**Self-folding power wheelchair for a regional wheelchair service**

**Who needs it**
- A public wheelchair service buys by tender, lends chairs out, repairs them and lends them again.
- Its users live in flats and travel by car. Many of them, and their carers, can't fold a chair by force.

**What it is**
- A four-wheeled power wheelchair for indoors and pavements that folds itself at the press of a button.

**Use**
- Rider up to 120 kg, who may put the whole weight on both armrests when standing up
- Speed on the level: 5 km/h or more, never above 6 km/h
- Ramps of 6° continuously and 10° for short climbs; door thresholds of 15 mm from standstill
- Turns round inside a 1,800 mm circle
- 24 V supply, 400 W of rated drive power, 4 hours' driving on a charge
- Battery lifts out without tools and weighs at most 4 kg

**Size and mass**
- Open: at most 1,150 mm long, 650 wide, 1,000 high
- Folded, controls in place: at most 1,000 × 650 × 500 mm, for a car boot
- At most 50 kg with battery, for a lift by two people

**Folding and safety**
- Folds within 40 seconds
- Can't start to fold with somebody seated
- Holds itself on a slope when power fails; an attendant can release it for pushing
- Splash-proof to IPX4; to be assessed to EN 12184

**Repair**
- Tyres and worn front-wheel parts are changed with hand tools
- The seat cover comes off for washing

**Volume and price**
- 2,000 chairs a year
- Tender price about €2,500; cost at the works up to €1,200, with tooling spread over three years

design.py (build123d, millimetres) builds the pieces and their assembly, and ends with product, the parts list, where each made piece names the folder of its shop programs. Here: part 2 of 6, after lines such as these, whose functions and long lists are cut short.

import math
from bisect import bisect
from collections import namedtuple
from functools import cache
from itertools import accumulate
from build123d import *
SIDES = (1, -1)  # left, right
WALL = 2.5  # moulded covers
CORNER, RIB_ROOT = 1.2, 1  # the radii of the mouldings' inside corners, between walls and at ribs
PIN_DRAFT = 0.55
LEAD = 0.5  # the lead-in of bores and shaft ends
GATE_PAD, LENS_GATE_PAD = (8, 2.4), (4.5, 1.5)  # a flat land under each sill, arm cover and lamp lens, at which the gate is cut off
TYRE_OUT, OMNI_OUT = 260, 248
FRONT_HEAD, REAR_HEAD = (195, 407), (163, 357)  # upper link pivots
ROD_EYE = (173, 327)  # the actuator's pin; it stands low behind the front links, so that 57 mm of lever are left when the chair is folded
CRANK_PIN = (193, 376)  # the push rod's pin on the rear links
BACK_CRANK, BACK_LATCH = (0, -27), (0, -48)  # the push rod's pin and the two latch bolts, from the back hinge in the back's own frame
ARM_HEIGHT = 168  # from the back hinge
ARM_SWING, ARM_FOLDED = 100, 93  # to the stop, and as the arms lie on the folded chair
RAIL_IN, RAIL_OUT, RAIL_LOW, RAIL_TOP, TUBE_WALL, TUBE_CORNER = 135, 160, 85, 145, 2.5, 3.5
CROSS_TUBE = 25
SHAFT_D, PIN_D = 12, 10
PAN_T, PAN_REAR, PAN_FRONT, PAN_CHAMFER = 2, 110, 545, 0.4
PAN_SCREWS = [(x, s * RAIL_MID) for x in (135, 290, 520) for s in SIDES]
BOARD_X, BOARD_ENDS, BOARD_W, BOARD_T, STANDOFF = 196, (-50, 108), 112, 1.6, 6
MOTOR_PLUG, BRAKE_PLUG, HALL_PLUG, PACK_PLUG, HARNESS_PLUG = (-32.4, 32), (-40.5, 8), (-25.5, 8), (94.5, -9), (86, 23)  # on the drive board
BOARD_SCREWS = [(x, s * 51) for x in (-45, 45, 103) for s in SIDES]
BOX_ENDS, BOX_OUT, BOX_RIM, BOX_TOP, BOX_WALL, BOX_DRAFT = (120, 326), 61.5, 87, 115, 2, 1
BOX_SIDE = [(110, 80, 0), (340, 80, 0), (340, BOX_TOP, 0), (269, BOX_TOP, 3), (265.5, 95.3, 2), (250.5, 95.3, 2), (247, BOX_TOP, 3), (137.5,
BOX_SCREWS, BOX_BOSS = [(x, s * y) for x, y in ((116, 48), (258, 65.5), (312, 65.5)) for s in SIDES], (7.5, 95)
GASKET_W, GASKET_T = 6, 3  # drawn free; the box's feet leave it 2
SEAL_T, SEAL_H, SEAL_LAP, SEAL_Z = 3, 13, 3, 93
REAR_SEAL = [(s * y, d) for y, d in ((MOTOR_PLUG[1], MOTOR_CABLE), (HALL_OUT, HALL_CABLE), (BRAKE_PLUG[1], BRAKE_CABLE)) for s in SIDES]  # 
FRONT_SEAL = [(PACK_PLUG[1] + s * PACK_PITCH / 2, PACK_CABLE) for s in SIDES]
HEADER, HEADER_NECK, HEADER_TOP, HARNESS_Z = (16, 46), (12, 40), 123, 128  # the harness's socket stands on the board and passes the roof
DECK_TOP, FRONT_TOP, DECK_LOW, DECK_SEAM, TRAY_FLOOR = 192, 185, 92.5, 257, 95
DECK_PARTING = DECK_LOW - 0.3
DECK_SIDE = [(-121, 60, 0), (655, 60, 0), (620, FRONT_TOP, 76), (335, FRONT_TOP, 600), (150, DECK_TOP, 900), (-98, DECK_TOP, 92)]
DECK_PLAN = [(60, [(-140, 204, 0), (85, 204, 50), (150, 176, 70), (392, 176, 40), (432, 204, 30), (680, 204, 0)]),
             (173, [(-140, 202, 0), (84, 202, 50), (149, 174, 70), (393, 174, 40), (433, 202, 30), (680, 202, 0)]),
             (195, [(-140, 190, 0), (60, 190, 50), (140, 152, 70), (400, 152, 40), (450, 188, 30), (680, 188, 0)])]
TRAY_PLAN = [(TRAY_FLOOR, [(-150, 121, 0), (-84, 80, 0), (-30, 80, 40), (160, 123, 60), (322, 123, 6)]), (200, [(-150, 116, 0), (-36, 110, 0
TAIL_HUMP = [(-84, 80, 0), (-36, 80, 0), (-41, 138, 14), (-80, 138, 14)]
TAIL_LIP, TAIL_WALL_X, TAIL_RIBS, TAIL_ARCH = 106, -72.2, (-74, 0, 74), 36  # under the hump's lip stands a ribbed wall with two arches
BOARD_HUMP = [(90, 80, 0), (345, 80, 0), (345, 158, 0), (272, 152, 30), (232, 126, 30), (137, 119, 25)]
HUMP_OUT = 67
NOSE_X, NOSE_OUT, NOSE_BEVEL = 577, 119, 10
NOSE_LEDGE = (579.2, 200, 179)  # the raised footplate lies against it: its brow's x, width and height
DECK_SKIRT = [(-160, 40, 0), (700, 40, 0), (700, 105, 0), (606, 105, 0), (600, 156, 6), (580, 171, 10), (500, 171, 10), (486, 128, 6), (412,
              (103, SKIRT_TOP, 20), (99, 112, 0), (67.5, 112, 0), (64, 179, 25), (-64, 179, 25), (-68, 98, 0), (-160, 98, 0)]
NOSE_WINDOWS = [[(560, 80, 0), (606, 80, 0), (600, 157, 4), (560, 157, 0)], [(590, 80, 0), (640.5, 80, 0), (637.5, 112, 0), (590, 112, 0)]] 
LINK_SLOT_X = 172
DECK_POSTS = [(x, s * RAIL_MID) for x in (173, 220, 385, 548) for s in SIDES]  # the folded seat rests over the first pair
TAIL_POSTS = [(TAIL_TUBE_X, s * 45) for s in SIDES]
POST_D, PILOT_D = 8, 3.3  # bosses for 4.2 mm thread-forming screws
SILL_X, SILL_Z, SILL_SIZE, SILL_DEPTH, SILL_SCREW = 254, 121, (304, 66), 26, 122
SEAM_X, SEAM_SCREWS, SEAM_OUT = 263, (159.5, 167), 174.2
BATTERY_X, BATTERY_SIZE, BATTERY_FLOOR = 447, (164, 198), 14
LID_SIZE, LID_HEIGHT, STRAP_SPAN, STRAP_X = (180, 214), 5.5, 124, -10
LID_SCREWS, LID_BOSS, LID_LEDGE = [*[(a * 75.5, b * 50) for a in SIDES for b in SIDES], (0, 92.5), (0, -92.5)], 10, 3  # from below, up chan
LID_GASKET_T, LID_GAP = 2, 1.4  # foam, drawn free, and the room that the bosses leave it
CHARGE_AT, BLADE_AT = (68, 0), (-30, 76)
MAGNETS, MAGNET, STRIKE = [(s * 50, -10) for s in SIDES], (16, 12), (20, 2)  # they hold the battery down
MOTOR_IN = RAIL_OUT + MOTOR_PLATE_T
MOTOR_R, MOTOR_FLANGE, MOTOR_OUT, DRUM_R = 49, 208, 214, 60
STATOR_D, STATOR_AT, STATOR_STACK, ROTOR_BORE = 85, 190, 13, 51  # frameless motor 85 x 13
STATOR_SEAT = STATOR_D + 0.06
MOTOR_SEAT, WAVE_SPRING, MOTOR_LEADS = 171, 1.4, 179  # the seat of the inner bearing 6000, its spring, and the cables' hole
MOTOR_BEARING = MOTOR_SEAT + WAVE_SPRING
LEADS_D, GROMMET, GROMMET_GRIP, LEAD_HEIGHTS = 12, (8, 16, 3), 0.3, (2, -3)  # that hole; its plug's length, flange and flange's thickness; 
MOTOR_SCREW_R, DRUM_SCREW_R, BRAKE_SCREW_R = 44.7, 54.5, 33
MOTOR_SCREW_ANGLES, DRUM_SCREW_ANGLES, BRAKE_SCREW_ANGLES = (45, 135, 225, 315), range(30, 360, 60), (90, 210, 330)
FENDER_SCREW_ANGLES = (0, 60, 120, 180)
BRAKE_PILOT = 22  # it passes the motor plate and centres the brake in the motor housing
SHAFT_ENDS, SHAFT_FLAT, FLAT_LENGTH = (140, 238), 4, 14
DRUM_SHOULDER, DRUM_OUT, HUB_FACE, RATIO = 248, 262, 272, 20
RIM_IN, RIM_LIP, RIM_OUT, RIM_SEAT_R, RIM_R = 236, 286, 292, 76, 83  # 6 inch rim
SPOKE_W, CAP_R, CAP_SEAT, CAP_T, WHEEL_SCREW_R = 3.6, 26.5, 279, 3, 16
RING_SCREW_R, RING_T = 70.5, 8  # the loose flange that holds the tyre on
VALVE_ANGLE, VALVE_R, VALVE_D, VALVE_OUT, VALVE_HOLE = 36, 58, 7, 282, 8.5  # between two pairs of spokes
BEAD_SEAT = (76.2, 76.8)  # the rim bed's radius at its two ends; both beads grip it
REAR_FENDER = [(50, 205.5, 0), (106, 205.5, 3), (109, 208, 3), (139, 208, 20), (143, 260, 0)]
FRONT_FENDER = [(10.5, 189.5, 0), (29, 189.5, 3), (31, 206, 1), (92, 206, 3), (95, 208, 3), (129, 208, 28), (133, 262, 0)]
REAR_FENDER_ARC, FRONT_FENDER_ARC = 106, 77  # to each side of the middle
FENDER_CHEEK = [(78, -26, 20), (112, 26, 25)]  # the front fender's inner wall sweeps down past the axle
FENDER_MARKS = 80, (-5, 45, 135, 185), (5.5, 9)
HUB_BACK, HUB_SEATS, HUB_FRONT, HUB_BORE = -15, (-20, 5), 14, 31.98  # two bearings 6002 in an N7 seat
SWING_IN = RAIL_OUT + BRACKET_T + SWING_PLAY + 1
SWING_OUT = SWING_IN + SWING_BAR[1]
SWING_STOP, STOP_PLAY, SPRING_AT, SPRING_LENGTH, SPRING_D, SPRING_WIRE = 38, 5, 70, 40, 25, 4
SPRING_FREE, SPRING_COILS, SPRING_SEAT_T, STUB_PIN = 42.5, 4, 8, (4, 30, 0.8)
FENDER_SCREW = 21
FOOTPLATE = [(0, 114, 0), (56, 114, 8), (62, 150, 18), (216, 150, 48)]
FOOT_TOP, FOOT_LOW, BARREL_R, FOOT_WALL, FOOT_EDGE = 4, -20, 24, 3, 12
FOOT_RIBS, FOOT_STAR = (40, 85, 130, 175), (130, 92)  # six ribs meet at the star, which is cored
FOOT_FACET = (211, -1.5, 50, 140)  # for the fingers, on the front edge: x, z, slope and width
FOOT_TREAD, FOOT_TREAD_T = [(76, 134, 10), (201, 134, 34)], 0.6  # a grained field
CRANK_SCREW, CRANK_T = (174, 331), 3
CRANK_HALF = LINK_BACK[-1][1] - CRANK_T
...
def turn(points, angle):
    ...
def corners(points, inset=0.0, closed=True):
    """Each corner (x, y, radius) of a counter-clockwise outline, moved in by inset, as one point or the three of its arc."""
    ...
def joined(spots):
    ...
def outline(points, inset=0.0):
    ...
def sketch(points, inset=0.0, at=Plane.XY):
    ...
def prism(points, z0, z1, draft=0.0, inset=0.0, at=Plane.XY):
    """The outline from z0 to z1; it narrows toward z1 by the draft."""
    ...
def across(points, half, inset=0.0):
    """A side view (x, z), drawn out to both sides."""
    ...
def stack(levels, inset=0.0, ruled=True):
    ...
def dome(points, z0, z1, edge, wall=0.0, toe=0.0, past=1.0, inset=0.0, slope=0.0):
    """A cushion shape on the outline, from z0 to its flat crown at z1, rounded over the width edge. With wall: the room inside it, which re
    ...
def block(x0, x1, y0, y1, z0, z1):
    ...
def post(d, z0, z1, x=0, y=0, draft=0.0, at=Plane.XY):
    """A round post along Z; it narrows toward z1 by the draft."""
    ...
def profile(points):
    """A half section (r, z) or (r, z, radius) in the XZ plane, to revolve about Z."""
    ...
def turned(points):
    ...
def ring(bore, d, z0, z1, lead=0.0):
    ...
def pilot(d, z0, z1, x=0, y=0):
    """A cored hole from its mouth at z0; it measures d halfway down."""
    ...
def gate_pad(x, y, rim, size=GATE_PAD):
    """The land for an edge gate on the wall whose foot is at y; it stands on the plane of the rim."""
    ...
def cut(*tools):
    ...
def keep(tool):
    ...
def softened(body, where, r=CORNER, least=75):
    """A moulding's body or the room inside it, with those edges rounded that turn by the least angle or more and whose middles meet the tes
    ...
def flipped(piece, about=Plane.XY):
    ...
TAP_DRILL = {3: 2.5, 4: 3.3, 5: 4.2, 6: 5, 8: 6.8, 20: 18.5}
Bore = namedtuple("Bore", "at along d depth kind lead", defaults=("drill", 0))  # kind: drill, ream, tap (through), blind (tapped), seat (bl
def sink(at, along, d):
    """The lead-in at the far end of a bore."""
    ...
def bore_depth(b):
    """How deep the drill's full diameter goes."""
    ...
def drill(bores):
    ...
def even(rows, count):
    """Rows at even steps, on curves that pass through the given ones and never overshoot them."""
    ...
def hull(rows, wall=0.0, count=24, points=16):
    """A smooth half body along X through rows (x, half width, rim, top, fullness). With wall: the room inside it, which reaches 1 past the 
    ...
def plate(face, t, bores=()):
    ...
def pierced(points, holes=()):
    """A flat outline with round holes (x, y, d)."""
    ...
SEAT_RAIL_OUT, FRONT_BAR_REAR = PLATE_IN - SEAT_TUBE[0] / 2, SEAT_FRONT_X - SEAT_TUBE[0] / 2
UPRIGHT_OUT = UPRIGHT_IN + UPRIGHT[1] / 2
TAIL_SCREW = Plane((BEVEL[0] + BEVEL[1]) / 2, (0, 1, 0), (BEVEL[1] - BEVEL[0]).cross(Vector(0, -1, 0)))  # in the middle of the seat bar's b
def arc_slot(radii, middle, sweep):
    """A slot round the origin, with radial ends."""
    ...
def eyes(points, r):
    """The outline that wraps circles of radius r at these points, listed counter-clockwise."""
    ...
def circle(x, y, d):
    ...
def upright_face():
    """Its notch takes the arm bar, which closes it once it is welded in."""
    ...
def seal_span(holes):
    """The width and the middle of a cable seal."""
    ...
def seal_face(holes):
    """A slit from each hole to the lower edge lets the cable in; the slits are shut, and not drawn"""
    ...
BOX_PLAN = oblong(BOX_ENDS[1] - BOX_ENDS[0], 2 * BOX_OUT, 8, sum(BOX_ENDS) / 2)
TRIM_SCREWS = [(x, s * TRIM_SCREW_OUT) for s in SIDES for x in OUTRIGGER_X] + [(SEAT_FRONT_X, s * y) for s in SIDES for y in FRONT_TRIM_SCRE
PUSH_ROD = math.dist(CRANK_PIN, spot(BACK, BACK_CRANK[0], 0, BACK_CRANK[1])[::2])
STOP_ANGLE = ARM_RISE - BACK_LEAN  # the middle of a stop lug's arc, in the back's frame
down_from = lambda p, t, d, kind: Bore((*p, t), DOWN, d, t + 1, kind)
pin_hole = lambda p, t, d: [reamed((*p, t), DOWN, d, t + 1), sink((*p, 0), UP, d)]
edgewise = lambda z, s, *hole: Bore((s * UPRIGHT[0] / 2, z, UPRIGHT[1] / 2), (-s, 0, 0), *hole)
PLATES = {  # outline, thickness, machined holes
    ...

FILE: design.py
    "belly_pan": (pierced(oblong(PAN_FRONT - PAN_REAR, 2 * RAIL_OUT - 4, 10, (PAN_FRONT + PAN_REAR) / 2), [*[(*p, 4.6) for p in PAN_SCREWS], *[(BOARD_X + x, y, 4.2) for x, y in BOARD_SCREWS], *[(*p, 3.9) for p in BOX_SCREWS],
                                                                                                            *[(BATTERY_X + BLADE_AT[0] + s * 18, BLADE_AT[1], 3.2) for s in SIDES], *[(BATTERY_X + x, y, 4.5) for x, y in MAGNETS]]), PAN_T, []),
    "rim_ring": (Face(circle(0, 0, 2 * RIM_R), [circle(0, 0, 2 * DRUM_R + 5)]), RING_T, [down_from(polar(RING_SCREW_R, 72 * k + 12), RING_T, 4.5, "drill") for k in range(5)]),
    "wheel_cap": (Face(circle(0, 0, 2 * CAP_R), [circle(*polar(WHEEL_SCREW_R, a), 6.6) for a in (60, 180, 300)]), CAP_T, []),
    "crank_plate": (Face(eyes([CRANK_SCREW, CRANK_PIN, REAR_HEAD], 10), [circle(*REAR_HEAD, PIN_D + 0.2), circle(*CRANK_SCREW, 6.3)]), CRANK_T, [down_from(CRANK_PIN, CRANK_T, PIN_D, "ream")]),
    "rod_plate": (Face(eyes([ROD_EYE, ROD_PLATE_DOWEL, ROD_PLATE_SCREW], 10)), ROD_PLATE_T,
                  [*pin_hole(ROD_EYE, ROD_PLATE_T, PIN_D), down_from(ROD_PLATE_DOWEL, ROD_PLATE_T, ROD_DOWEL[0], "drill"), down_from(ROD_PLATE_SCREW, ROD_PLATE_T, 6, "tap")]),
    "push_rod": (pierced(both([(-ROD_EYE_D / 2, ROD_EYE_D / 2, 12.5), (12, ROD_EYE_D / 2, 16), (26, 6.5, 16), (PUSH_ROD - 24, 6.5, 12), (PUSH_ROD - 14, 9.5, 12), (PUSH_ROD + 9.5, 9.5, 9)])), PUSH_ROD_T,
                 [*pin_hole((0, 0), PUSH_ROD_T, LINK_PIN_D + 0.1), *pin_hole((PUSH_ROD, 0), PUSH_ROD_T, PIN_D + 0.1)]),
    "upright": (upright_face(), UPRIGHT[1], [edgewise(LOW_POST_Z, 1, 4.5, UPRIGHT[0] + 1), edgewise(BELT_BOLT_Z, 1, 5, 9, "blind"),
                                             *[edgewise(z, 1, 4, 9, "blind") for z in BACK_BOARD_SCREWS], edgewise(WAVE_LAMP_Z, -1, 3, 6, "blind")]),
    "back_lug": (pierced([(BACK_CRANK[0] - 11, BACK_CRANK[1] - 11, 10), (BACK_CRANK[0] + 11, BACK_CRANK[1] - 11, 10), (12.5, BACK_TIE_Z - 6, 0), (-12.5, BACK_TIE_Z - 6, 0)]), BACK_LUG_T, pin_hole(BACK_CRANK, BACK_LUG_T, PIN_D)),
    "actuator_lug": (pierced([(ACTUATOR_PIN[0] - 12, ACTUATOR_PIN[1] - 12, 11), (ACTUATOR_PIN[0] + 14, ACTUATOR_PIN[1] - 12, 11), (SEAT_FRONT_X + 11.5, SEAT_LOW, 0), (FRONT_BAR_REAR, SEAT_LOW, 0),
                              (FRONT_BAR_REAR, SEAT_TOP - 8, 0), (ACTUATOR_PIN[0] - 12, SEAT_LOW, 8)], [(*ACTUATOR_PIN, PIN_D + 0.2)]), LUG_T, []),
    "seat_pan": (pierced([*both(SEAT_PAN), *[(x, s * ROD_NOTCH[1], 4) for x, s in ((SEAT_PAN[0][0], 1), (ROD_NOTCH[0], 1), (ROD_NOTCH[0], -1), (SEAT_PAN[0][0], -1))]], [*[(*p, 4.6) for p in SEAT_PAN_SCREWS + TRIM_SCREWS], (*MAT_HOLE, 12)]), SEAT_PAN_T, []),
    "back_board": (pierced(both(BACK_BOARD), [*[(z, s * UPRIGHT_OUT, 4.6) for z in BACK_BOARD_SCREWS for s in SIDES], *[(*p, 4.6) for p in SHELL_POSTS]]), BACK_BOARD_T, []),
    "back_cover_panel": (pierced(both(BACK_PAD)), CLOTH, []),
    "stop_plate": (Face(circle(0, 0, 2 * STOP_PLATE[0]), [circle(0, 0, ARM_BAR_D + 0.25), *[arc_slot(STOP_SLOT, STOP_ANGLE + a, ARM_SWING + STOP_LUG_ARC) for a in (0, 180)]]), STOP_PLATE[1], []),
    "drive_board": (pierced(oblong(BOARD_ENDS[1] - BOARD_ENDS[0], BOARD_W, 3, sum(BOARD_ENDS) / 2), [(*p, 3.2) for p in BOARD_SCREWS]), BOARD_T, []),
    "box_gasket": (Face(outline(BOX_PLAN, -0.5), [outline(BOX_PLAN, GASKET_W - 0.5)]), GASKET_T, []),
    "battery_gasket": (Face(outline(oblong(*BATTERY_SIZE, 26)), [outline(oblong(*BATTERY_SIZE, 26), WALL)]), LID_GASKET_T, []),
    "rear_seal": (seal_face(REAR_SEAL), SEAL_T, []),

    "front_seal": (seal_face(FRONT_SEAL), SEAL_T, []),
    "pod_board": (pierced(oblong(*POD_BOARD, 3), [(*p, 3.2) for p in POD_BOARD_SCREWS]), BOARD_T, []),
    "lamp_board": (pierced(oblong(*LAMP_BOARD, 2), [(0, 0, 3.2)]), BOARD_T, []),
}


def make_motor_plate():
    return plate(*PLATES["motor_plate"])


def make_bracket_leg():
    return plate(*PLATES["bracket_leg"])


def make_spring_seat():
    return plate(*PLATES["spring_seat"])


def make_belly_pan():
    with BuildPart() as part:
        add(plate(*PLATES["belly_pan"]))
        chamfer(part.faces().sort_by(Axis.Z)[0].outer_wire().edges(), PAN_CHAMFER)
    return part.part


def make_rim_ring():
    return plate(*PLATES["rim_ring"])


def make_wheel_cap():
    return plate(*PLATES["wheel_cap"])


def make_crank_plate():
    return plate(*PLATES["crank_plate"])


def make_rod_plate():
    return plate(*PLATES["rod_plate"])


def make_push_rod():
    return plate(*PLATES["push_rod"])


UPRIGHT_BORES = [*pin_hole((0, 0), UPRIGHT_FACE - UPRIGHT_IN, PIN_D), *pin_hole(BACK_LATCH, UPRIGHT_FACE - UPRIGHT_IN - LATCH_COLLAR[1], LATCH_BUSH[1])]


def make_right_upright():
    with BuildPart() as part:
        add(plate(*PLATES["upright"]))
        cut(block(-UPRIGHT[0], UPRIGHT[0], UPRIGHT_SPAN[0] - 1, UPRIGHT_FACED, UPRIGHT_FACE - UPRIGHT_IN, UPRIGHT[1] + 1))
        cut(post(COLLAR_SEAT, UPRIGHT_FACE - UPRIGHT_IN - LATCH_COLLAR[1], UPRIGHT[1], *BACK_LATCH))
        drill(UPRIGHT_BORES)
    return part.part


def make_left_upright():
    return flipped(make_right_upright())


def make_back_lug():
    return plate(*PLATES["back_lug"])


def make_actuator_lug():
    return plate(*PLATES["actuator_lug"])


def make_seat_pan():
    return plate(*PLATES["seat_pan"])


def make_back_board():
    return plate(*PLATES["back_board"])


def make_stop_plate():
    return plate(*PLATES["stop_plate"])


def make_drive_board():
    return plate(*PLATES["drive_board"])


def make_box_gasket():
    return plate(*PLATES["box_gasket"])


def make_battery_gasket():
    return plate(*PLATES["battery_gasket"])


def make_rear_seal():
    return plate(*PLATES["rear_seal"])


def make_front_seal():
    return plate(*PLATES["front_seal"])


def make_pod_board():
    return plate(*PLATES["pod_board"])


def make_lamp_board():
    return plate(*PLATES["lamp_board"])


# ---------------------------------------------------------------- controller box

HEADER_AT = (BOARD_X + HARNESS_PLUG[0], HARNESS_PLUG[1])


def box_body(wall):
    return prism(BOX_PLAN, BOX_RIM - bool(wall), BOX_TOP + 1, BOX_DRAFT, wall) & across(BOX_SIDE, BOX_OUT + 5, wall)


def seal_notches(long, more=0.0):
    return [prism(oblong(long, wide - 2 * SEAL_LAP, 0, x, middle), BOX_RIM - 1, BOX_RIM + SEAL_H - SEAL_LAP + more, 4, -more) for x, (wide, middle) in zip(BOX_ENDS, map(seal_span, (REAR_SEAL, FRONT_SEAL)))]


def make_controller_box():
    d, top = BOX_BOSS
    with BuildPart() as part:
        add(box_body(0))
        for x, y in BOX_SCREWS:  # each boss has a rib to the wall and a foot that stands on the pan
            rib = oblong(6, 2.2, 0, x + 4, y) if x < BOX_ENDS[0] else oblong(2.2, 6, 0, x, y - math.copysign(4, y))
            add([post(d, BOX_RIM, top, x, y, BOX_DRAFT), prism(rib, BOX_RIM, top - 1, BOX_DRAFT), post(d - 1, BOX_RIM, RAIL_LOW, x, y, 2)])
        cut(softened(box_body(BOX_WALL), lambda p: p.Z > BOX_RIM, BOX_WALL / 2))
        cut(*[pilot(2.8, RAIL_LOW, top - 1.5, *p) for p in BOX_SCREWS], prism(oblong(*HEADER_NECK, 3, *HEADER_AT), BOX_TOP - BOX_WALL - 1, BOX_TOP + 1, inset=-0.3))
        cut(*seal_notches(9))
    return part.part


# ---------------------------------------------------------------- deck, sills, fenders, footplate

@cache
def deck_body(wall):
    """Both decks as one solid block; with wall, the room under their skin."""
    with BuildPart() as tray:
        add(stack([(z - wall, both(half)) for z, half in TRAY_PLAN], -wall))
        cut(across(TAIL_HUMP, 140, wall), across(BOARD_HUMP, 100, wall) & prism(oblong(300, 2 * HUMP_OUT, 0, 220), 80, 170, 3, wall))
    with BuildPart() as part:
        add(stack([(z - (wall / 2 if z > 100 else wall), both(half)) for z, half in DECK_PLAN], wall))
        keep(across([(x, z - 3 * wall * (z < 100), r) for x, z, r in DECK_SIDE], 220, wall))
        cut(prism(oblong(200, 2 * NOSE_OUT + 9, 14, NOSE_X + 97), 200, 50, 2, -wall))
        brow = part.edges().filter_by(lambda e: abs(e.center().Y) < 1 and abs(e.center().X - NOSE_X) < 10).sort_by(Axis.Z)[-1]
        chamfer(brow, NOSE_BEVEL - 0.6 * wall)
        add(prism(oblong(30, NOSE_LEDGE[1], 6, NOSE_LEDGE[0] - 15), NOSE_LEDGE[2] - wall, DECK_SIDE[0][1], -2, wall))
        cut(tray.part)
    return part.part


def deck_shell(x0, x1):
    with BuildPart() as part:
        add(deck_body(0))
        cut(softened(deck_body(WALL), lambda p: p.Z > RAIL_LOW and (p.X < BATTERY_X or abs(p.Y) > RAIL_OUT)))
        cut(block(-200, 700, -250, 250, 0, DECK_PARTING), *[prism(DECK_SKIRT, s * 140, s * 230, at=Plane.XZ) for s in SIDES])
        cut(*[block(LINK_SLOT_X, 344, s * (HUMP_OUT - 1), s * 134, 80, TRAY_FLOOR + 1) for s in SIDES])
        cut(across([(233, 80, 0), (345, 80, 0), (345, 166, 0), (300, 166, 6), (237, 122, 6)], 134) - block(200, 360, -74, 74, 143, 200))  # link hubs and shafts
        cut(block(-200, TAIL_WALL_X, -141, 141, 80, 101), block(-100, TAIL_WALL_X, -78, 78, 80, TAIL_LIP))
        cut(across(NOSE_WINDOWS[0], 139), block(590, 700, -141, 141, 80, 105), across(NOSE_WINDOWS[1], 141))
        keep(block(x0, x1, -250, 250, 0, 250))
    return part.part


def deck_post(x, y, z0, z1):
    return post(POST_D, z0, z1, x, y, -PIN_DRAFT) - post(PILOT_D + 0.3, z0, min(z1 - 2, z0 + 41), x, y, PIN_DRAFT)


def make_rear_deck():
    with BuildPart() as part:
        add(deck_shell(-200, DECK_SEAM - 0.3))
        add([deck_post(x, y, RAIL_TOP, DECK_TOP - 1.5 - (x - DECK_SIDE[4][0]) * (DECK_TOP - FRONT_TOP) / (DECK_SIDE[3][0] - DECK_SIDE[4][0])) for x, y in DECK_POSTS if x < DECK_SEAM])
        add([deck_post(x, y, RAIL_LOW + CROSS_TUBE, TAIL_HUMP[2][1] - 1.5) for x, y in TAIL_POSTS])
        add([prism(plan, 140, DECK_LOW + 0.5, 0.55) & across(TAIL_HUMP, 100, 1) for plan in (oblong(2.6, 159, 0, TAIL_WALL_X), *[oblong(7, 2.4, 0, TAIL_WALL_X - 3.5, y) for y in TAIL_RIBS])])
        cut(*[prism(oblong(14, 22, 5, s * TAIL_ARCH, DECK_LOW - 1), TAIL_WALL_X - 2, TAIL_WALL_X + 2, at=Plane.YZ) for s in SIDES])
    return part.part


SEAM_BORES = [Bore((SEAM_X, s * (SEAM_OUT + 0.5), z), (0, -s, 0), 3.2, 4) for s in SIDES for z in SEAM_SCREWS]


def make_front_deck(drilled=True):
    with BuildPart() as part:
        add(deck_shell(DECK_SEAM + 0.3, 700))
        add([deck_post(x, y, RAIL_TOP, FRONT_TOP - 1.5) for x, y in DECK_POSTS if x > DECK_SEAM])
        extrude(sketch(oblong(*BATTERY_SIZE, 26, BATTERY_X), -1, Plane.XY.offset(FRONT_TOP - 10)), 20, mode=Mode.SUBTRACT)
        if drilled:
            drill(SEAM_BORES)
    return part.part


def sill_body(wall):
    return dome(oblong(*SILL_SIZE, 24), 0, SILL_DEPTH, 18, wall)


@cache
def make_right_sill():
    tab, x = SEAM_OUT - WALL - RAIL_OUT - 0.4, SEAM_X - SILL_X
    with BuildPart() as part:
        add([sill_body(0), gate_pad(0, -SILL_SIZE[1] / 2, Plane.XY)])
        add([prism(oblong(2.4, 19, 0, x, SILL_SIZE[1] / 2 + 4), 0, tab - 1, 1), *[post(6.4, 0, tab, x, z - SILL_Z, 1) for z in SEAM_SCREWS]])  # take the deck's two screws
        cut(sill_body(WALL).cut(*[post(POST_D, -2, SILL_DEPTH, s * SILL_SCREW, 0, -0.6) for s in SIDES]))
        cut(*[pilot(PILOT_D, 0, SILL_DEPTH - WALL, s * SILL_SCREW) for s in SIDES], *[pilot(2.3, 0, tab + 1, x, z - SILL_Z) for z in SEAM_SCREWS])
    return part.part


def make_left_sill():
    return flipped(make_right_sill(), Plane.YZ)


def fender_body(section, wall):
    """The whole bowl that a fender is a sector of; with wall, the room inside it."""
    spots = corners([(0, section[0][1], 0), *section[1:-1], (section[-1][0], section[-1][1], 0)], wall, closed=False)
    spots[-1] = [spots[-1][0] + Vector(0, wall)]
    return Solid.revolve(Plane.XZ * Face(joined([*spots, [Vector(0, spots[-1][0].Y)]])), 360, Axis.Z)


def fender_gap(section, arc, cheek=((0, 0, 0),)):
    """What is open below a fender; its two ends lean, for draft."""
    half = [(220, -220, 0), (*polar(220, 90 - arc), 0), *cheek[::-1]]
    gap = half + [(-x, y, r) for x, y, r in half[::-1] if x]
    return Solid.make_loft([Plane.XY.offset(section[0][1] - 1) * outline(gap, 3), Plane.XY.offset(section[-1][1] + 3) * outline(gap, -3)], ruled=True)


def make_rear_fender():
    with BuildPart() as part:
        add(fender_body(REAR_FENDER, 0))
        cut(fender_body(REAR_FENDER, WALL))
        cut(fender_gap(REAR_FENDER, REAR_FENDER_ARC), post(2 * REAR_FENDER[0][0], 200, 215))
        cut(*[post(4.5, 200, 215, *polar(DRUM_SCREW_R + 0.5, a)) for a in FENDER_SCREW_ANGLES])
        cut(*[post(6, 200, 215, *polar(DRUM_SCREW_R, a)) for a in DRUM_SCREW_ANGLES])  # for the tips of the reducer's screws
    return part.part


def make_front_fender():
    with BuildPart() as part:
        add(fender_body(FRONT_FENDER, 0))
        cut(fender_body(FRONT_FENDER, WALL))
        cut(fender_gap(FRONT_FENDER, FRONT_FENDER_ARC, FENDER_CHEEK) - post(74, 180, 215), post(2 * FRONT_FENDER[0][0], 185, 200))
        cut(*[post(5.5, 185, 195, s * FENDER_SCREW) for s in SIDES])
        r, angles, mark = FENDER_MARKS
        cut(*[Pos(*polar(r, a), FRONT_FENDER[2][1]) * ring(*mark, -1, 0.6) for a in angles])
    return part.part


def footplate_body(wall):
    plan = both(FOOTPLATE)
    with BuildPart() as part:
        add(prism(plan, FOOT_LOW - bool(wall), FOOT_TOP - wall, 3, wall))
        fillet(part.edges().group_by(Axis.Z)[-1].filter_by(lambda e: e.center().X > 10), FOOT_EDGE - wall)
        x, z, slope, wide = FOOT_FACET
        cut(prism(oblong(40, wide, 8), -wall, 6, -45, -0.4 * wall, Plane((x, 0, z), z_dir=Vector(tan(slope), 0, 1), x_dir=(1, 0, -tan(slope)))))
        barrel = [(-BARREL_R - 0.5, FOOT_LOW - 2 * wall, 0), (BARREL_R + 0.5, FOOT_LOW - 2 * wall, 0), (BARREL_R - 0.5, BARREL_R, BARREL_R - 1.5), (0.5 - BARREL_R, BARREL_R, BARREL_R - 1.5)]
        add(across(barrel, 130, wall) & prism(oblong(80, 2 * NOSE_OUT - 4, 0), FOOT_LOW - bool(wall), 30, 1, wall * 1.3))
    return part.part


FOOT_BORES = [Bore((0, s * (NOSE_OUT - 2), 0), (0, -s, 0), SHAFT_D + 0.2, NOSE_OUT - 10) for s in SIDES]


def make_footplate(drilled=True):
    rib = lambda x0, x1, y0, y1: prism(oblong(x1 - x0, y1 - y0, 0, (x0 + x1) / 2, (y0 + y1) / 2), BARREL_R, FOOT_LOW - 2, 0.5)
    with BuildPart() as part:
        add(softened(footplate_body(0), lambda p: abs(p.Y) < 1 and abs(p.Z - FOOT_TOP) < 0.1, FOOT_WALL / 2))  # at the barrel's root
        add(prism(both(FOOT_TREAD), FOOT_TOP, FOOT_TOP + FOOT_TREAD_T, 30))
        ribs = [rib(-30, 230, y - 1.5, y + 1.5) for y in (-92, -56, -19, 19, 56, 92)] + [rib(x - 1.5, x + 1.5, -160, 160) for x in FOOT_RIBS]
        ribs += [Pos(FOOT_STAR[0], s * FOOT_STAR[1]) * Rot(0, 0, s * angle) * rib(0, 100, -1.5, 1.5) for s in SIDES for angle in (45, 135)]
        cells = [softened(cell, lambda p: p.Z > FOOT_LOW, RIB_ROOT, 75 if cell.center().X > FOOT_RIBS[-1] else 40) for cell in footplate_body(FOOT_WALL).cut(*ribs).solids() if cell.center().Y > -1]
        cut(*cells, *[cell.mirror(Plane.XZ) for cell in cells if cell.center().Y > 1])
        cut(*[pilot(3.2, FOOT_LOW - 1, FOOT_TOP - FOOT_WALL, FOOT_STAR[0], s * (FOOT_STAR[1] + 1.3)) for s in SIDES])
        if drilled:
            drill(FOOT_BORES)
    return part.part


# ---------------------------------------------------------------- seat trim, tail cover, cushions

def trim_body(wall):
    """The right trim as a solid; with wall, the room inside it."""
    band = Solid.make_loft([Plane.XY.offset(z) * outline(TRIM_SIDE, inset + wall) for z, inset in ((TRIM_IN - wall, -1), (TRIM_OUT - 7 - wall / 2, 0), (TRIM_OUT + 1 - wall / 2, 5))], ruled=True)
    plan = prism(TRIM_PLAN, -130, 0, inset=wall, at=Plane.XZ)
    with BuildPart() as part:
        add(band & plan)
        add(prism(TRIM_SKIRT, TRIM_IN - wall, SKIRT_OUT - wall, 0.7, wall) & prism(TRIM_PLAN, -130, 0, inset=wall + 4, at=Plane.XZ))
    return part.part


def trim_opening(past=0.0):
    """What lies inboard of the trim's lips and behind its rear end; the steps between them lean, for the mould"""
    side_view = lambda points, inset: prism(points, -140, 10, inset=inset - past, at=Plane.XZ)
    upper = prism([(60.5, 100, 0), (150, 100, 0), (150, 210, 0), (67.2, 210, 0)], -230, 380, inset=-past, at=Plane.YZ)
    return [side_view(TRIM_PLAN, TRIM_LIP) & upper, side_view(TRIM_PLAN, TRIM_LOW_LIP), side_view([(-230, 100, 0), (-146, 100, 0), (-150, TRIM_IN + 6, 0), (-230, TRIM_IN + 6, 0)], 0)]


def trim_notch(top, past=0.0):
    return prism(oblong(TRIM_NOTCH[0], 20, 3, OUTRIGGER_X[1], TRIM_NOTCH[1] - 10), SKIRT_OUT - 14, top, 3.5, -0.4 - past)


TRIM_BORES = [Bore((x, PAN_TOP + WALL, TRIM_SCREW_OUT), (0, -1, 0), 4.5, 4) for x in OUTRIGGER_X]
LAMP_ENDS = [Vector(x, LAMP_Z, out) for x, out, _ in TRIM_PLAN[4:2:-1]]
LAMP = Plane((LAMP_ENDS[0] + LAMP_ENDS[1]) / 2, LAMP_ENDS[1] - LAMP_ENDS[0], (LAMP_ENDS[1] - LAMP_ENDS[0]).cross(Vector(0, 1, 0)))


@cache
def make_right_trim(drilled=True):
    with BuildPart() as part:
        add(trim_body(0))
        cut(softened(trim_body(WALL), lambda p: p.Z > TRIM_IN))
        cut(*trim_opening())
        tabs = [prism(oblong(18, 2 * WALL + 0.75, 0, x, PAN_TOP), TRIM_OUT, TRIM_SCREW_OUT - 7, 0.5) for x in OUTRIGGER_X]
        ribs = [prism(oblong(TRIM_RIB, 80, 0, x, PAN_TOP), TRIM_OUT, TRIM_OUT - TRIM_LIP + 0.5, 0.5) for x in TRIM_RIBS]
        for stays, (_, edge, _) in ((tabs[:1], SEAT_PAN[5]), (tabs[1:] + ribs, SEAT_PAN[-1])):  # they bear on the seat pan's edge
            add([(stay & trim_body(1)) - Pos(0, PAN_TOP, edge) * Rot(PIN_DRAFT, 0, 0) * block(-200, 300, -60, 0, -60, 30) for stay in stays])
        cut(trim_notch(SKIRT_OUT + 1))
        extrude(sketch(oblong(42, 11, 3, LAMP.origin.X, LAMP_Z), at=Plane.XY.offset(160)), 50, mode=Mode.SUBTRACT)
        if drilled:
            drill(TRIM_BORES)
    return part.part


def make_left_trim(drilled=True):
    return flipped(make_right_trim(drilled))


FRONT_TRIM_BORES = [Bore((SEAT_FRONT_X, y - sum(FRONT_TRIM_SPAN) / 2, PAN_TOP + WALL), DOWN, 4.5, 3.5) for y in FRONT_TRIM_SCREWS]


def make_front_trim():
    with BuildPart() as part:
        extrude(sketch([(*p, 0) for p in FRONT_TRIM], at=Plane.XZ), (FRONT_TRIM_SPAN[1] - FRONT_TRIM_SPAN[0]) / 2, both=True)
        drill(FRONT_TRIM_BORES)
    return part.part


def make_lamp_lens():
    with BuildPart() as part:
        add([prism(oblong(*LAMP_SIZE, 6), 0, 2.6, 20), gate_pad(0, -LAMP_SIZE[1] / 2, Plane.XY, LENS_GATE_PAD)])
        add(prism(oblong(*LAMP_SIZE, 6), 2.6, 4, 25, 6))
        cut(prism(oblong(*LAMP_SIZE, 6), 0, 2, 25, 7))
    return part.part


TAIL_BORES = [Bore(tuple(TAIL_SCREW.from_local_coords((0, 0, TAIL_GRIP))), tuple(-TAIL_SCREW.z_dir), 4.5, TAIL_GRIP + 1)]


def tail_body(wall):
    plan = lambda x, half: [(x, -half, 16), (-20, 11 - half, 0), (-20, half - 11, 0), (x, half, 16)]
    levels = []
    for k, (z, x, half) in enumerate(TAIL_COVER):
        a, b = TAIL_COVER[max(k - 1, 0)], TAIL_COVER[min(k + 1, len(TAIL_COVER) - 1)]
        inward = Vector(a[0] - b[0], b[1] - a[1]).normalized()
        levels.append((z + wall * inward.Y, plan(x + wall * inward.X, half - wall)))
    return stack(levels, ruled=False)


def tail_opening():
    """All that lies ahead of the cover's edge, which follows the seat bar."""
    (x0, z0), (x1, z1) = SEAT_BAR[:2]
    return across([(-62, -60, 0), (0, -60, 0), (0, 120, 0), (-170, 120, 0), (x0 - 0.8, z0 - 0.3, 2), (x1 - 0.5, z1 - 0.7, 2), (-66, z1 - 0.7, 3)], 99)


def make_tail_cover(drilled=True):
    with BuildPart() as part:
        add(tail_body(0))
        cut(tail_body(WALL))
        cut(tail_opening())
        add((prism(oblong(20, 10, 2, TAIL_SCREW.origin.X - 4.5), 0, SEAT_BAR[0][1] - 1.5, 1) & tail_body(1)) - post(60, 0, -30, at=TAIL_SCREW))  # a pad on the seat bar's bevel
        cut(post(9.6, TAIL_GRIP, TAIL_GRIP + 2, draft=-56, at=TAIL_SCREW))
        if drilled:
            drill(TAIL_BORES)
    return part.part


@cache
def cushion_top(wall):
    """The seat above its zip: the boxing, and the top panel, which meets it in a seam."""
    with BuildPart() as part:
        add(dome(both(CUSHION), CUSHION_WAIST, CUSHION_SEAM, CUSHION_EDGE, wall, past=0, slope=CUSHION_SLOPE))
        add(dome(both(CUSHION), CUSHION_SEAM - 5, CUSHION_TOP, CUSHION_EDGE, wall, CUSHION_SLOPE, inset=CUSHION_PANEL))
    return part.part


@cache
def cushion_base(wall):
    with BuildPart() as part:
        add(dome(both(CUSHION), CUSHION_WAIST, 0, 9, wall, past=0))
        cut(*[post(17 + 2 * wall, -1, 3 + wall, *p, 30) for p in TRIM_SCREWS])  # for the screw heads
    return part.part


def make_seat_cushion():
    with BuildPart() as part:
        add([cushion_top(CLOTH), cushion_base(CLOTH)])
    return part.part


def make_seat_cover():
    """Top panel and boxing as one piece, without their seam allowances and gathers"""
    with BuildPart() as part:
        add(cushion_top(0))
        cut(cushion_top(CLOTH))
    return part.part


def make_seat_cover_base():
    with BuildPart() as part:
        add(cushion_base(0))
        cut(cushion_base(CLOTH))
    return part.part


BACK_PLANE = Plane((0, 0, 0), (0, 0, 1), (1, 0, 0))  # X up the back, Z forward


@cache
def pad_body(wall):
    top = BACK_PAD_T - CUSHION_LIFT - CLOTH
    with BuildPart() as part:
        add(dome(both(BACK_PAD), 0, top - 5, 20, wall, past=0))
        add([dome(oblong(length, w, 24, x, y), top - 8, top, 16, wall) for x, y, length, w in BACK_BOLSTERS])
    return part.part


def make_back_cushion():
    return pad_body(CLOTH)


def make_back_cover():
    """Stretch cloth, bonded into the valleys between the bolsters; its seam allowance is left out"""
    with BuildPart() as part:
        add(pad_body(0))
        cut(pad_body(CLOTH))
    return part.part


def make_back_cover_panel():
    return plate(*PLATES["back_cover_panel"])


# ---------------------------------------------------------------- back shell, X up the back and Z rearward

def shell_rows(wall):
    rows = [(z, half, -rim, depth, n) for z, half, rim, depth, n in BACK_ROWS]
    z, half, rim, depth, n = rows[-1]
    crown = [(z - wall - (BACK_CROWN - wall) * (1 - (1 - f ** 2.6) ** (1 / 2.6)), (half + 4) * f, rim - 3 * f ** 4, depth - 4 + 8 * f ** 2, n) for f in (1, 0.96, 0.88, 0.76, 0.6, 0.4, 0.15)]
    return [(rows[0][0] - bool(wall), *rows[0][1:]), *rows[1:-1], *crown]


@cache
def shell_body(wall):
    return hull(shell_rows(wall), wall, count=40, points=20)

def wave(inset):
    """The outline of the tail light."""
    ring_ = [(z, y) for y, z in WAVE] + [(z, -y) for y, z in WAVE[-2:0:-1]]
    points = [c[0] for c in corners([(*p, 0) for p in ring_[::-1]], inset)]
    return Solid.extrude(Plane.XY.offset(20) * Face(Wire([Edge.make_spline(points, periodic=True)])), (0, 0, 70))


def make_back_shell():
    frame_back = UPRIGHT[0] / 2
    posts = [(z, y, -frame_back) for z, y in SHELL_POSTS] + [(LOW_POST_Z, s * (UPRIGHT_IN + UPRIGHT[1] / 2), frame_back) for s in SIDES]
    with BuildPart() as part:
        add(shell_body(0))
        cut(shell_body(WALL).cut(*[post(POST_D, z, 80, x, y, -0.6) for x, y, z in posts]))  # bosses
        cut(*[post(PILOT_D + 0.25, z - 1, z + 48, x, y, PIN_DRAFT) & shell_body(WALL + 0.2) for x, y, z in posts])
        cut(wave(0))
        inner, outer, top = BACK_NOTCH
        cut(*[prism(oblong(120, outer - inner, 6, top - 60, s * (inner + outer) / 2), -10, 90) for s in SIDES], prism(oblong(80, 2 * BACK_MID_NOTCH[0], 8, BACK_MID_NOTCH[1] - 40), 0, 90))
        cut(*[prism([(-60, s * 105, 0), (-17, s * 105, 0), (-17, s * 170, 0), (-60, s * 170, 0)][::s], -10, 90) for s in SIDES])
        r = STOP_PLATE[0] + 0.6
        hub = [(ARM_HEIGHT - r - 2, -50, 0), (ARM_HEIGHT + r + 2, -50, 0), (ARM_HEIGHT + r, r, r - 1), (ARM_HEIGHT - r, r, r - 1)]
        cut(*[prism(hub, s * 185, s * 210, at=Plane.XZ) for s in SIDES])
    return part.part


def make_wave_lens():
    with BuildPart() as part:
        add((wave(-4) & shell_body(WALL + 0.05)) + (wave(0.25) & shell_body(0.3)))
        cut(shell_body(WALL + 1.6))
    return part.part


# ---------------------------------------------------------------- arms

def arm_out(base, x):
    return base + x * tan(ARM_TOE)


def arm_cover_body(wall):
    rear, (x0, y0, r0), (x1, y1, r1), top = ARM
    run = (x1 - x0) / (y1 - y0)
    tip = [(-60, -60, 0), (x0 - 32, -60, 0), (x0 - 3, y0 + 4, r0), (x1 - 6 * run, y1 - 6, r1), (x1 - 40, 50, 0), (-60, 50, 0)]
    return dome([rear, (x0 + 40, y0, 20), (x0 + 40, y1, 20), top], ARM_SPLIT, ARM_CROWN, 33, wall, ARM_TOE) & prism(tip, 210, 270, 2, wall - 1)


def arm_beam_body(wall):
    level = lambda z: Plane((0, 0, z), (1, 0, tan(ARM_TOE)), (-tan(ARM_TOE), 0, 1))
    steps = [(ARM_FACE + wall, wall + 2), (ARM_SPLIT + 1, wall)] if wall else [(ARM_FACE, 3.5), (ARM_FACE + 2.5, 0.9), (ARM_SPLIT, 0)]
    return Solid.make_loft([level(z) * outline(ARM, inset) for z, inset in steps], ruled=True)


@cache
def make_right_arm_cover():
    keepers = [prism(oblong(2, STEM - 1, 0, x, STEM_Z), POD_OUT + STEM / 2 + 0.2, 270, -0.6) for x in SADDLES]  # they close the saddles over the pod's stem
    with BuildPart() as part:
        add([arm_cover_body(0), gate_pad(ARM_GATE_X, ARM[0][1], Plane((0, 0, ARM_SPLIT), (1, 0, tan(ARM_TOE)), (-tan(ARM_TOE), 0, 1)))])
        x, y = ARM_END_SCREW
        room = softened(arm_cover_body(WALL), lambda p: p.Z > arm_out(ARM_SPLIT, p.X) + 1)
        cut(room.cut(*[post(7, 205, 270, *p, -0.6) for p in ARM_SCREWS], post(10, 205, 240, x, y, -0.6), *keepers))  # bosses
        cut(*[pilot(2.8, arm_out(ARM_SPLIT, p[0]) - 1, arm_out(ARM_SPLIT, p[0]) + (13 if abs(p[1]) < 10 else 10.5), *p) for p in ARM_SCREWS])
        cut(post(3.9, 200, 240, x, y), post(7.2, arm_out(ARM_SPLIT, x) + WALL, 240, x, y, -1))
    return part.part


def make_left_arm_cover():
    return flipped(make_right_arm_cover())


# ---------------------------------------------------------------- control pod

POD_FACE = Plane((POD_KNEE, 0, POD_DECK), (1, 0, tan(POD_SLOPE)), (-tan(POD_SLOPE), 0, 1))


POD_REAR, POD_FRONT = POD_ROWS[0][0], POD_ROWS[-1][0]
POD_ROOF = [(POD_REAR, -10, 0), (POD_FRONT + 2.5, -10, 0), (POD_FRONT - 1.5, POD_DECK + (POD_FRONT - 1.5 - POD_KNEE) * tan(POD_SLOPE), 0), (POD_KNEE, POD_DECK, 8), (POD_REAR + 3, POD_DECK, 3)]
POD_ENDS = [(POD_REAR + 4, -50, 0), (POD_FRONT - 5, -50, 0), (POD_FRONT, 100, 0), (POD_REAR, 100, 0)]


@cache
def pod_body(upper, wall):
    rows = [(x, half, seam, top, 5) if upper else (x, half, seam - POD_GAP, bottom, 4) for x, half, bottom, seam, top in POD_ROWS]
    with BuildPart() as part:
        add(hull(rows, wall, count=22, points=14))
        keep(across(POD_ROOF if upper else POD_ENDS, 40, wall))
    return part.part


def seam_rows():
    return even([(x, half, seam, top, 5) for x, half, _, seam, top in POD_ROWS], 22)


def pod_seam():
    return [(x, seam) for x, _, seam, *_ in seam_rows()]


def make_pod_gasket():
    """Soft silicone, 30 Shore A. It lies between the rims, and its lip keeps it on the base's"""
    def band(inset, low, high):
        sections = [Plane.YZ.offset(x) * outline(oblong(2 * (half - inset), high - low, 0, 0, seam + (low + high) / 2)) for x, half, seam, *_ in seam_rows()]
        return Solid.make_loft(sections) & across(POD_ENDS, 40, inset)
    with BuildPart() as part:
        add([band(0.2, -POD_GAP - POD_SQUEEZE / 2, POD_SQUEEZE / 2), band(WALL + 0.2, -POD_GAP - 1.8, -POD_GAP / 2)])
        cut(band(WALL + 1.3, -5, 2))
    return part.part


POD_POST = STEM_Z + STEM / 2
POD_SEATS = (STEM_Z - STEM / 2, 22)  # the tops of the base's two bosses
POD_WINDOW = oblong(17, STEM + 0.1, 0.5, 370.5)  # for the stem
POD_PORT = Bore((341, 0, POD_CABLE_Z), (1, 0, 0), 7, 28, "flat")  # for the cable


def make_pod_base(drilled=True):
    cradles = [prism(oblong(1.8, 70, 0, x), POD_POST + 2, -40, -0.6) - prism(oblong(9, STEM + 0.1, 0, x), POD_SEATS[0] - 0.1, 10, -0.6) for x in POD_CRADLES]  # they take the square stem
    with BuildPart() as part:
        add(pod_body(False, 0))
        x0, x1, w = POD_PANEL
        add(pod_body(False, 0).moved(Pos(0, 0, -POD_PANEL_T)) & prism(oblong(x1 - x0, w, 8, (x0 + x1) / 2), 45, -40, 1))
        cut(pod_body(False, WALL).cut(*[post(11.5, top, -60, x, y, -0.6) for (x, y), top in zip(POD_SCREWS, POD_SEATS)], *cradles))
        for (x, y), top in zip(POD_SCREWS, POD_SEATS):
            cut(post(7.2, top - 3, -60, x, y, -0.6), post(3.9, top - 4, top + 1, x, y))
        cut(prism(POD_WINDOW, -30, 20, -0.6))
        if drilled:
            drill([POD_PORT])
    return part.part


STICK_BORE = Bore((STICK_X, 0, PLINTH_TOP), DOWN, 20, PLINTH_TOP - POD_DECK + WALL + 1)


def make_pod_top(drilled=True):
    under = POD_DECK - WALL
    short = [(KEYS_X + x, y) for x, y in POD_BOARD_SCREWS] + [(STICK_X, s * STICK_EAR) for s in SIDES]
    with BuildPart() as part:
        add([pod_body(True, 0), prism(both(PLINTH), POD_DECK - 1.5, PLINTH_TOP, 20, -0.5)])
        cut(softened(pod_body(True, WALL), lambda p: p.Z > POD_BOARD_Z + 4 and abs(p.Y) > 1))
        add([post(6.6, z, 60, *p, -PIN_DRAFT) & across(POD_ROOF, 40, 1) for p, z in zip(POD_SCREWS, (POD_POST, POD_SEATS[1]))])
        add([post(5.6, POD_BOARD_Z, under + 0.5, *p, -0.6) for p in short])
        cut(*[post(3, z, z + deep, *p, PIN_DRAFT) for p, z, deep in zip(POD_SCREWS, (POD_POST, POD_SEATS[1]), (33, 21))], *[pilot(2.3, POD_BOARD_Z, under + 1.4, *p) for p in short])
        cut(*[post(9.5, under - 1, PLINTH_TOP + 1, KEYS_X + x, y, -0.6) for x, y in KEYS], post(9, 50, 70, 488))
        if drilled:
            drill([STICK_BORE])
    return part.part


KEY_ROOF, KEY_FLOOR = POD_DECK - WALL - POD_BOARD_Z, KEY_SWITCH + KEY_WEB


def make_key():
    """A cap in its well in the mat, whose web holds it up against the pod's top."""
    top, flange = PLINTH_TOP - POD_BOARD_Z + 2, KEY_FLOOR + KEY_TRAVEL
    with BuildPart() as part:
        revolve(profile([(0, KEY_FLOOR - 0.15), (1.8, KEY_FLOOR - 0.15), (2.2, flange), (KEY_WELL / 2 - 0.2, flange), (KEY_WELL / 2 - 0.3, KEY_ROOF), (4.5, KEY_ROOF), (4.4, top, 1.2), (0, top)]), Axis.Z)
    return part.part


def make_key_mat():
    """One unbroken sheet over all five switches. The board clamps it to the pod's top, against which a bead seals round each key"""
    r, (wide, squeeze), body = KEY_WELL / 2, KEY_BEAD, KEY_ROOF - 0.2
    with BuildPart() as part:
        add(prism(oblong(*KEY_MAT, 3), 0, body, 1))
        add([Pos(*p) * turned([(r - 0.2, body - 0.1), (r + wide + 0.1, body - 0.1), (r + wide - 0.1, KEY_ROOF + squeeze), (r - 0.2, KEY_ROOF + squeeze)]) for p in KEYS])
        cut(*[post(KEY_WELL, KEY_FLOOR, KEY_ROOF + 1, *p, -1) for p in KEYS], *[post(8.4, 0, KEY_SWITCH, *p, 3) for p in KEYS], *[post(5.8, 0, KEY_ROOF + 1, *p, -1) for p in POD_BOARD_SCREWS])
    return part.part


def make_knob():
    with BuildPart() as part:
        add(dome(oblong(44, 56, 20), KNOB_WAIST, 21, 13))
        add(dome(oblong(44, 56, 20), KNOB_WAIST, 0, 6))
        cut(post(8.04, 0, 14))
    return part.part


# ---------------------------------------------------------------- battery

BATTERY_RIM = FRONT_TOP - RAIL_LOW + 0.2
BATTERY_TOP = BATTERY_RIM + LID_HEIGHT - WALL - LID_GAP


def battery_body(wall):
    with BuildPart() as part:
        add(prism(oblong(*BATTERY_SIZE, 26), BATTERY_TOP + bool(wall), BATTERY_FLOOR + wall, 1.2, wall))
        add([prism(oblong(130, 14, 5, 0, y), BATTERY_FLOOR + wall, wall, 2, wall) for y in (-70, 50)])
        channel, top = [(-4, -4, 3.9), (20, -4, 0), (20, 4, 0), (-4, 4, 3.9)], BATTERY_RIM - LID_BOSS - LID_LEDGE * (1 - wall / WALL)
        cut(*[Pos(x, y) * prism(turn(channel, 90 - math.copysign(90, x) if x else math.copysign(90, y)), top, 0, -0.55, -wall) for x, y in LID_SCREWS])
    return part.part


def make_battery_case():
    with BuildPart() as part:
        add(softened(battery_body(0), lambda p: abs(p.Z - BATTERY_FLOOR) < 0.1 and abs(p.X) < 66 and abs(p.Y) < 78))  # the roots of its feet
        cut(softened(battery_body(WALL), lambda p: p.Z < BATTERY_RIM - LID_BOSS - 1))
        extrude(sketch(oblong(25, 11, 1, *BLADE_AT)), 20, mode=Mode.SUBTRACT)
        cut(*[post(3.9, BATTERY_RIM - LID_BOSS - LID_LEDGE, BATTERY_RIM, *p) for p in LID_SCREWS])
    return part.part


def make_battery_lid():
    with BuildPart() as part:
        add(dome(oblong(*LID_SIZE, 35), 0, LID_HEIGHT, 7))
        cut(dome(oblong(*LID_SIZE, 35), 0, LID_HEIGHT, 7, WALL))
        lip = oblong(*BATTERY_SIZE, 26)
        add(prism(lip, LID_HEIGHT - 2, -1.5, 1, WALL + 0.2) - prism(lip, LID_HEIGHT - 2, -1.5, -1, WALL + 1.8))  # locates the lid in the case
        add([post(POST_D, -6, LID_HEIGHT - 1, STRAP_X, s * STRAP_SPAN / 2, -0.6) for s in SIDES] + [post(7, -LID_BOSS, LID_HEIGHT - 1, *p, -0.6) for p in LID_SCREWS])
        cut(*[pilot(2.8, -LID_BOSS, LID_HEIGHT - WALL, *p) for p in LID_SCREWS])
        cut(*[pilot(PILOT_D, LID_HEIGHT, -7, STRAP_X, s * STRAP_SPAN / 2) for s in SIDES], post(16, 0, 10, *CHARGE_AT))
    return part.part


def strap_line(lift):
    end = STRAP_SPAN / 2
    return corners([(-end - 10, 0, 0), (-end + 12, 0, 30), (0, 11, 150), (end - 12, 0, 30), (end + 10, 0, 0)], lift, closed=False)


def make_strap():
    with BuildPart() as part:
        extrude(Plane.YZ * Face(joined([*strap_line(0), *[c[::-1] for c in strap_line(WALL)[::-1]]])), 12, both=True)
        keep(prism(oblong(20, STRAP_SPAN + 18, 8), -1, 20, 1))
        cut(*[post(4.5, -1, 5, 0, s * STRAP_SPAN / 2) for s in SIDES])
    return part.part


# ---------------------------------------------------------------- turned pieces, as (r, z) from one end to the other

def stepped(steps, lead=0.5):
    """The outline of a shaft from (diameter, from, to), with a lead-in at each end."""
    points = [p for d, z0, z1 in steps for p in ((d / 2, z0), (d / 2, z1))]
    (r0, z0), (r1, z1) = points[0], points[-1]
    return [(r0 - lead, z0), (r0, z0 + lead), *points[1:-1], (r1, z1 - lead), (r1 - lead, z1)]


def spindle(points, bore=0.0, bores=()):
    with BuildPart() as part:
        revolve(profile([(bore / 2, points[0][1]), *points, (bore / 2, points[-1][1])]), Axis.Z)
        if bores:
            drill(bores)
    return part.part


def two_ended(d, half, end_d, end, lead=LEAD):
    """The outline of a shaft with a smaller spigot on each end."""
    return stepped([(end_d, -half - end, -half), (d, -half, half), (end_d, half, half + end)], lead)


STUB_END = OMNI_OUT + HUB_FRONT
ARM_SHOULDER = ARM_HUB - THRUST_WASHER[2]
tapped_ends = lambda half, d, depth: [Bore((0, 0, s * half), (0, 0, -s), d, depth, "blind") for s in SIDES]
TURNED = {  # outline, bore, machined holes
    "rotor_shaft": (stepped([(10, SHAFT_ENDS[0], MOTOR_BEARING + 8), (14.04, MOTOR_BEARING + 8, MOTOR_OUT), (10, MOTOR_OUT, SHAFT_ENDS[1])]), 0, []),  # bearings 6000; knurled under the hub
    "rotor_hub": (stepped([(ROTOR_BORE + 3, STATOR_AT - 2, STATOR_AT), (ROTOR_BORE - 0.04, STATOR_AT, STATOR_AT + STATOR_STACK)]), 14, []),
    "stub_axle": (stepped([(14.04, SWING_IN + 1, SWING_OUT), (20, SWING_OUT, OMNI_OUT + HUB_SEATS[0]), (15, OMNI_OUT + HUB_SEATS[0], STUB_END)]), 0,
                  [Bore((0, 0, STUB_END), DOWN, 6, 14, "blind"), Bore((0, 7.1, (SWING_IN + SWING_OUT) / 2), (0, -1, 0), STUB_PIN[0], 15)]),  # bearings 6002
    "cross_shaft": (stepped([(SHAFT_D, -RAIL_OUT, RAIL_OUT)], 1), 0, tapped_ends(RAIL_OUT, 6, 14)),
    "rod_pin": (two_ended(LINK_PIN_D, ROD_PLATE_IN, PIN_D - 0.04, ROD_PLATE_T - 0.2, 0.3), 0, tapped_ends(ROD_PLATE_OUT - 0.2, 6, 14)),
    "crank_pin": (two_ended(LINK_PIN_D, CRANK_HALF, PIN_D - 0.04, CRANK_T - 0.2, 0.3), 0, tapped_ends(CRANK_HALF + CRANK_T - 0.2, 6, 14)),
    "arm_bar": (two_ended(ARM_BAR_D, ARM_SHOULDER, ARM_JOURNAL, ARM_BAR_OUT - ARM_SHOULDER, 1), ARM_BAR_BORE, [Bore((-ARM_BAR_D / 2, 0, -ARM_BAR_PORT[0]), (1, 0, 0), ARM_BAR_PORT[1], 9, lead=LEAD)]),
}
SHAFT_FLATS = [(SHAFT_ENDS[0], SHAFT_ENDS[0] + FLAT_LENGTH), (SHAFT_ENDS[1] - FLAT_LENGTH, SHAFT_ENDS[1])]


def make_rotor_shaft():
    with BuildPart() as part:
        add(spindle(*TURNED["rotor_shaft"]))
        cut(*[block(-6, 6, SHAFT_FLAT, 6, *span) for span in SHAFT_FLATS])
    return part.part


def make_rotor_hub():
    return spindle(*TURNED["rotor_hub"])


def make_stub_axle():
    return spindle(*TURNED["stub_axle"])


def make_cross_shaft():
    return spindle(*TURNED["cross_shaft"])


def make_rod_pin():
    return spindle(*TURNED["rod_pin"])


def make_crank_pin():
    return spindle(*TURNED["crank_pin"])


def make_arm_bar():
    return spindle(*TURNED["arm_bar"])


def make_spring():
    return spindle([(SPRING_D / 2, 0), (SPRING_D / 2, SPRING_LENGTH)], SPRING_D - 2 * SPRING_WIRE)


# ---------------------------------------------------------------- die castings; machined=False gives them as cast

def core(b, skin=1.5):
    """The cast lead of a hole that is drilled afterwards."""
    deep = bore_depth(b) - 1 - skin
    return Plane(b.at, z_dir=b.along) * post((TAP_DRILL[b.d] if b.kind in ("tap", "blind") else b.d) - 0.5, -1, deep, draft=1.5 if deep < 30 else 0.8)


def finish(bores, machined, cored=8):
    if machined:
        drill(bores)
    elif leads := [core(b) for b in bores if b.d >= cored and abs(b.along[2]) == 1 and b.kind != "sink"]:
        cut(*leads)


MOTOR_BORES = ([Bore((*polar(MOTOR_SCREW_R, a), MOTOR_IN), UP, 5, 12, "blind") for a in MOTOR_SCREW_ANGLES]
               + [Bore((*polar(DRUM_SCREW_R, a), MOTOR_OUT), DOWN, 5, MOTOR_OUT - MOTOR_FLANGE + 1, "tap") for a in DRUM_SCREW_ANGLES]
               + [Bore((*polar(DRUM_SCREW_R + 0.5, a), MOTOR_OUT), DOWN, 4, MOTOR_OUT - MOTOR_FLANGE + 1, "tap") for a in range(0, 360, 60)]
               + [Bore((MOTOR_R, 0, MOTOR_LEADS), (-1, 0, 0), LEADS_D, 9), sink((0, 0, MOTOR_IN), UP, BRAKE_PILOT)])


def make_motor_housing(machined=True):
    stock, seat, pilot_r, top = 0 if machined else 0.4, STATOR_SEAT / 2, BRAKE_PILOT / 2, MOTOR_BEARING + 8
    with BuildPart() as part:
        revolve(profile([(pilot_r - stock, MOTOR_IN), (MOTOR_R - 0.7, MOTOR_IN, 0.8), (MOTOR_R, MOTOR_FLANGE, 0.8), (DRUM_R - 0.2, MOTOR_FLANGE), (DRUM_R, MOTOR_OUT + stock), (seat - stock / 2, MOTOR_OUT + stock), (seat - stock * 2.6, STATOR_AT + stock),
                         (40.6, STATOR_AT + stock), (40, MOTOR_IN + 4, 2), (17.5, MOTOR_IN + 4, 1.5), (17.1, top), (13 - stock / 2, top), (13 - stock * 1.8, MOTOR_SEAT + stock), (pilot_r - stock / 2, MOTOR_SEAT + stock)]), Axis.Z)
        if machined:
            drill([*MOTOR_BORES, sink((0, 0, MOTOR_OUT), DOWN, STATOR_SEAT), sink((0, 0, top), DOWN, 26)])
    return part.part


RIM_BACK = 276
RIM_BORES = ([Bore((*polar(WHEEL_SCREW_R, a), CAP_SEAT), DOWN, 6.6, CAP_SEAT - HUB_FACE + 1) for a in (60, 180, 300)] + [Bore((0, 0, CAP_SEAT), DOWN, 16.1, CAP_SEAT - HUB_FACE + 1, "ream"), sink((0, 0, HUB_FACE), UP, 16.1)]
             + [Bore((*polar(RING_SCREW_R, 72 * k + 12), RIM_IN), UP, 4, 10, "blind") for k in range(5)]
             + [Bore((*polar(sum(BEAD_SEAT) / 2, VALVE_ANGLE), (RIM_IN + RIM_LIP) / 2), (*polar(-1, VALVE_ANGLE), 0), VALVE_HOLE, 6, lead=LEAD)])
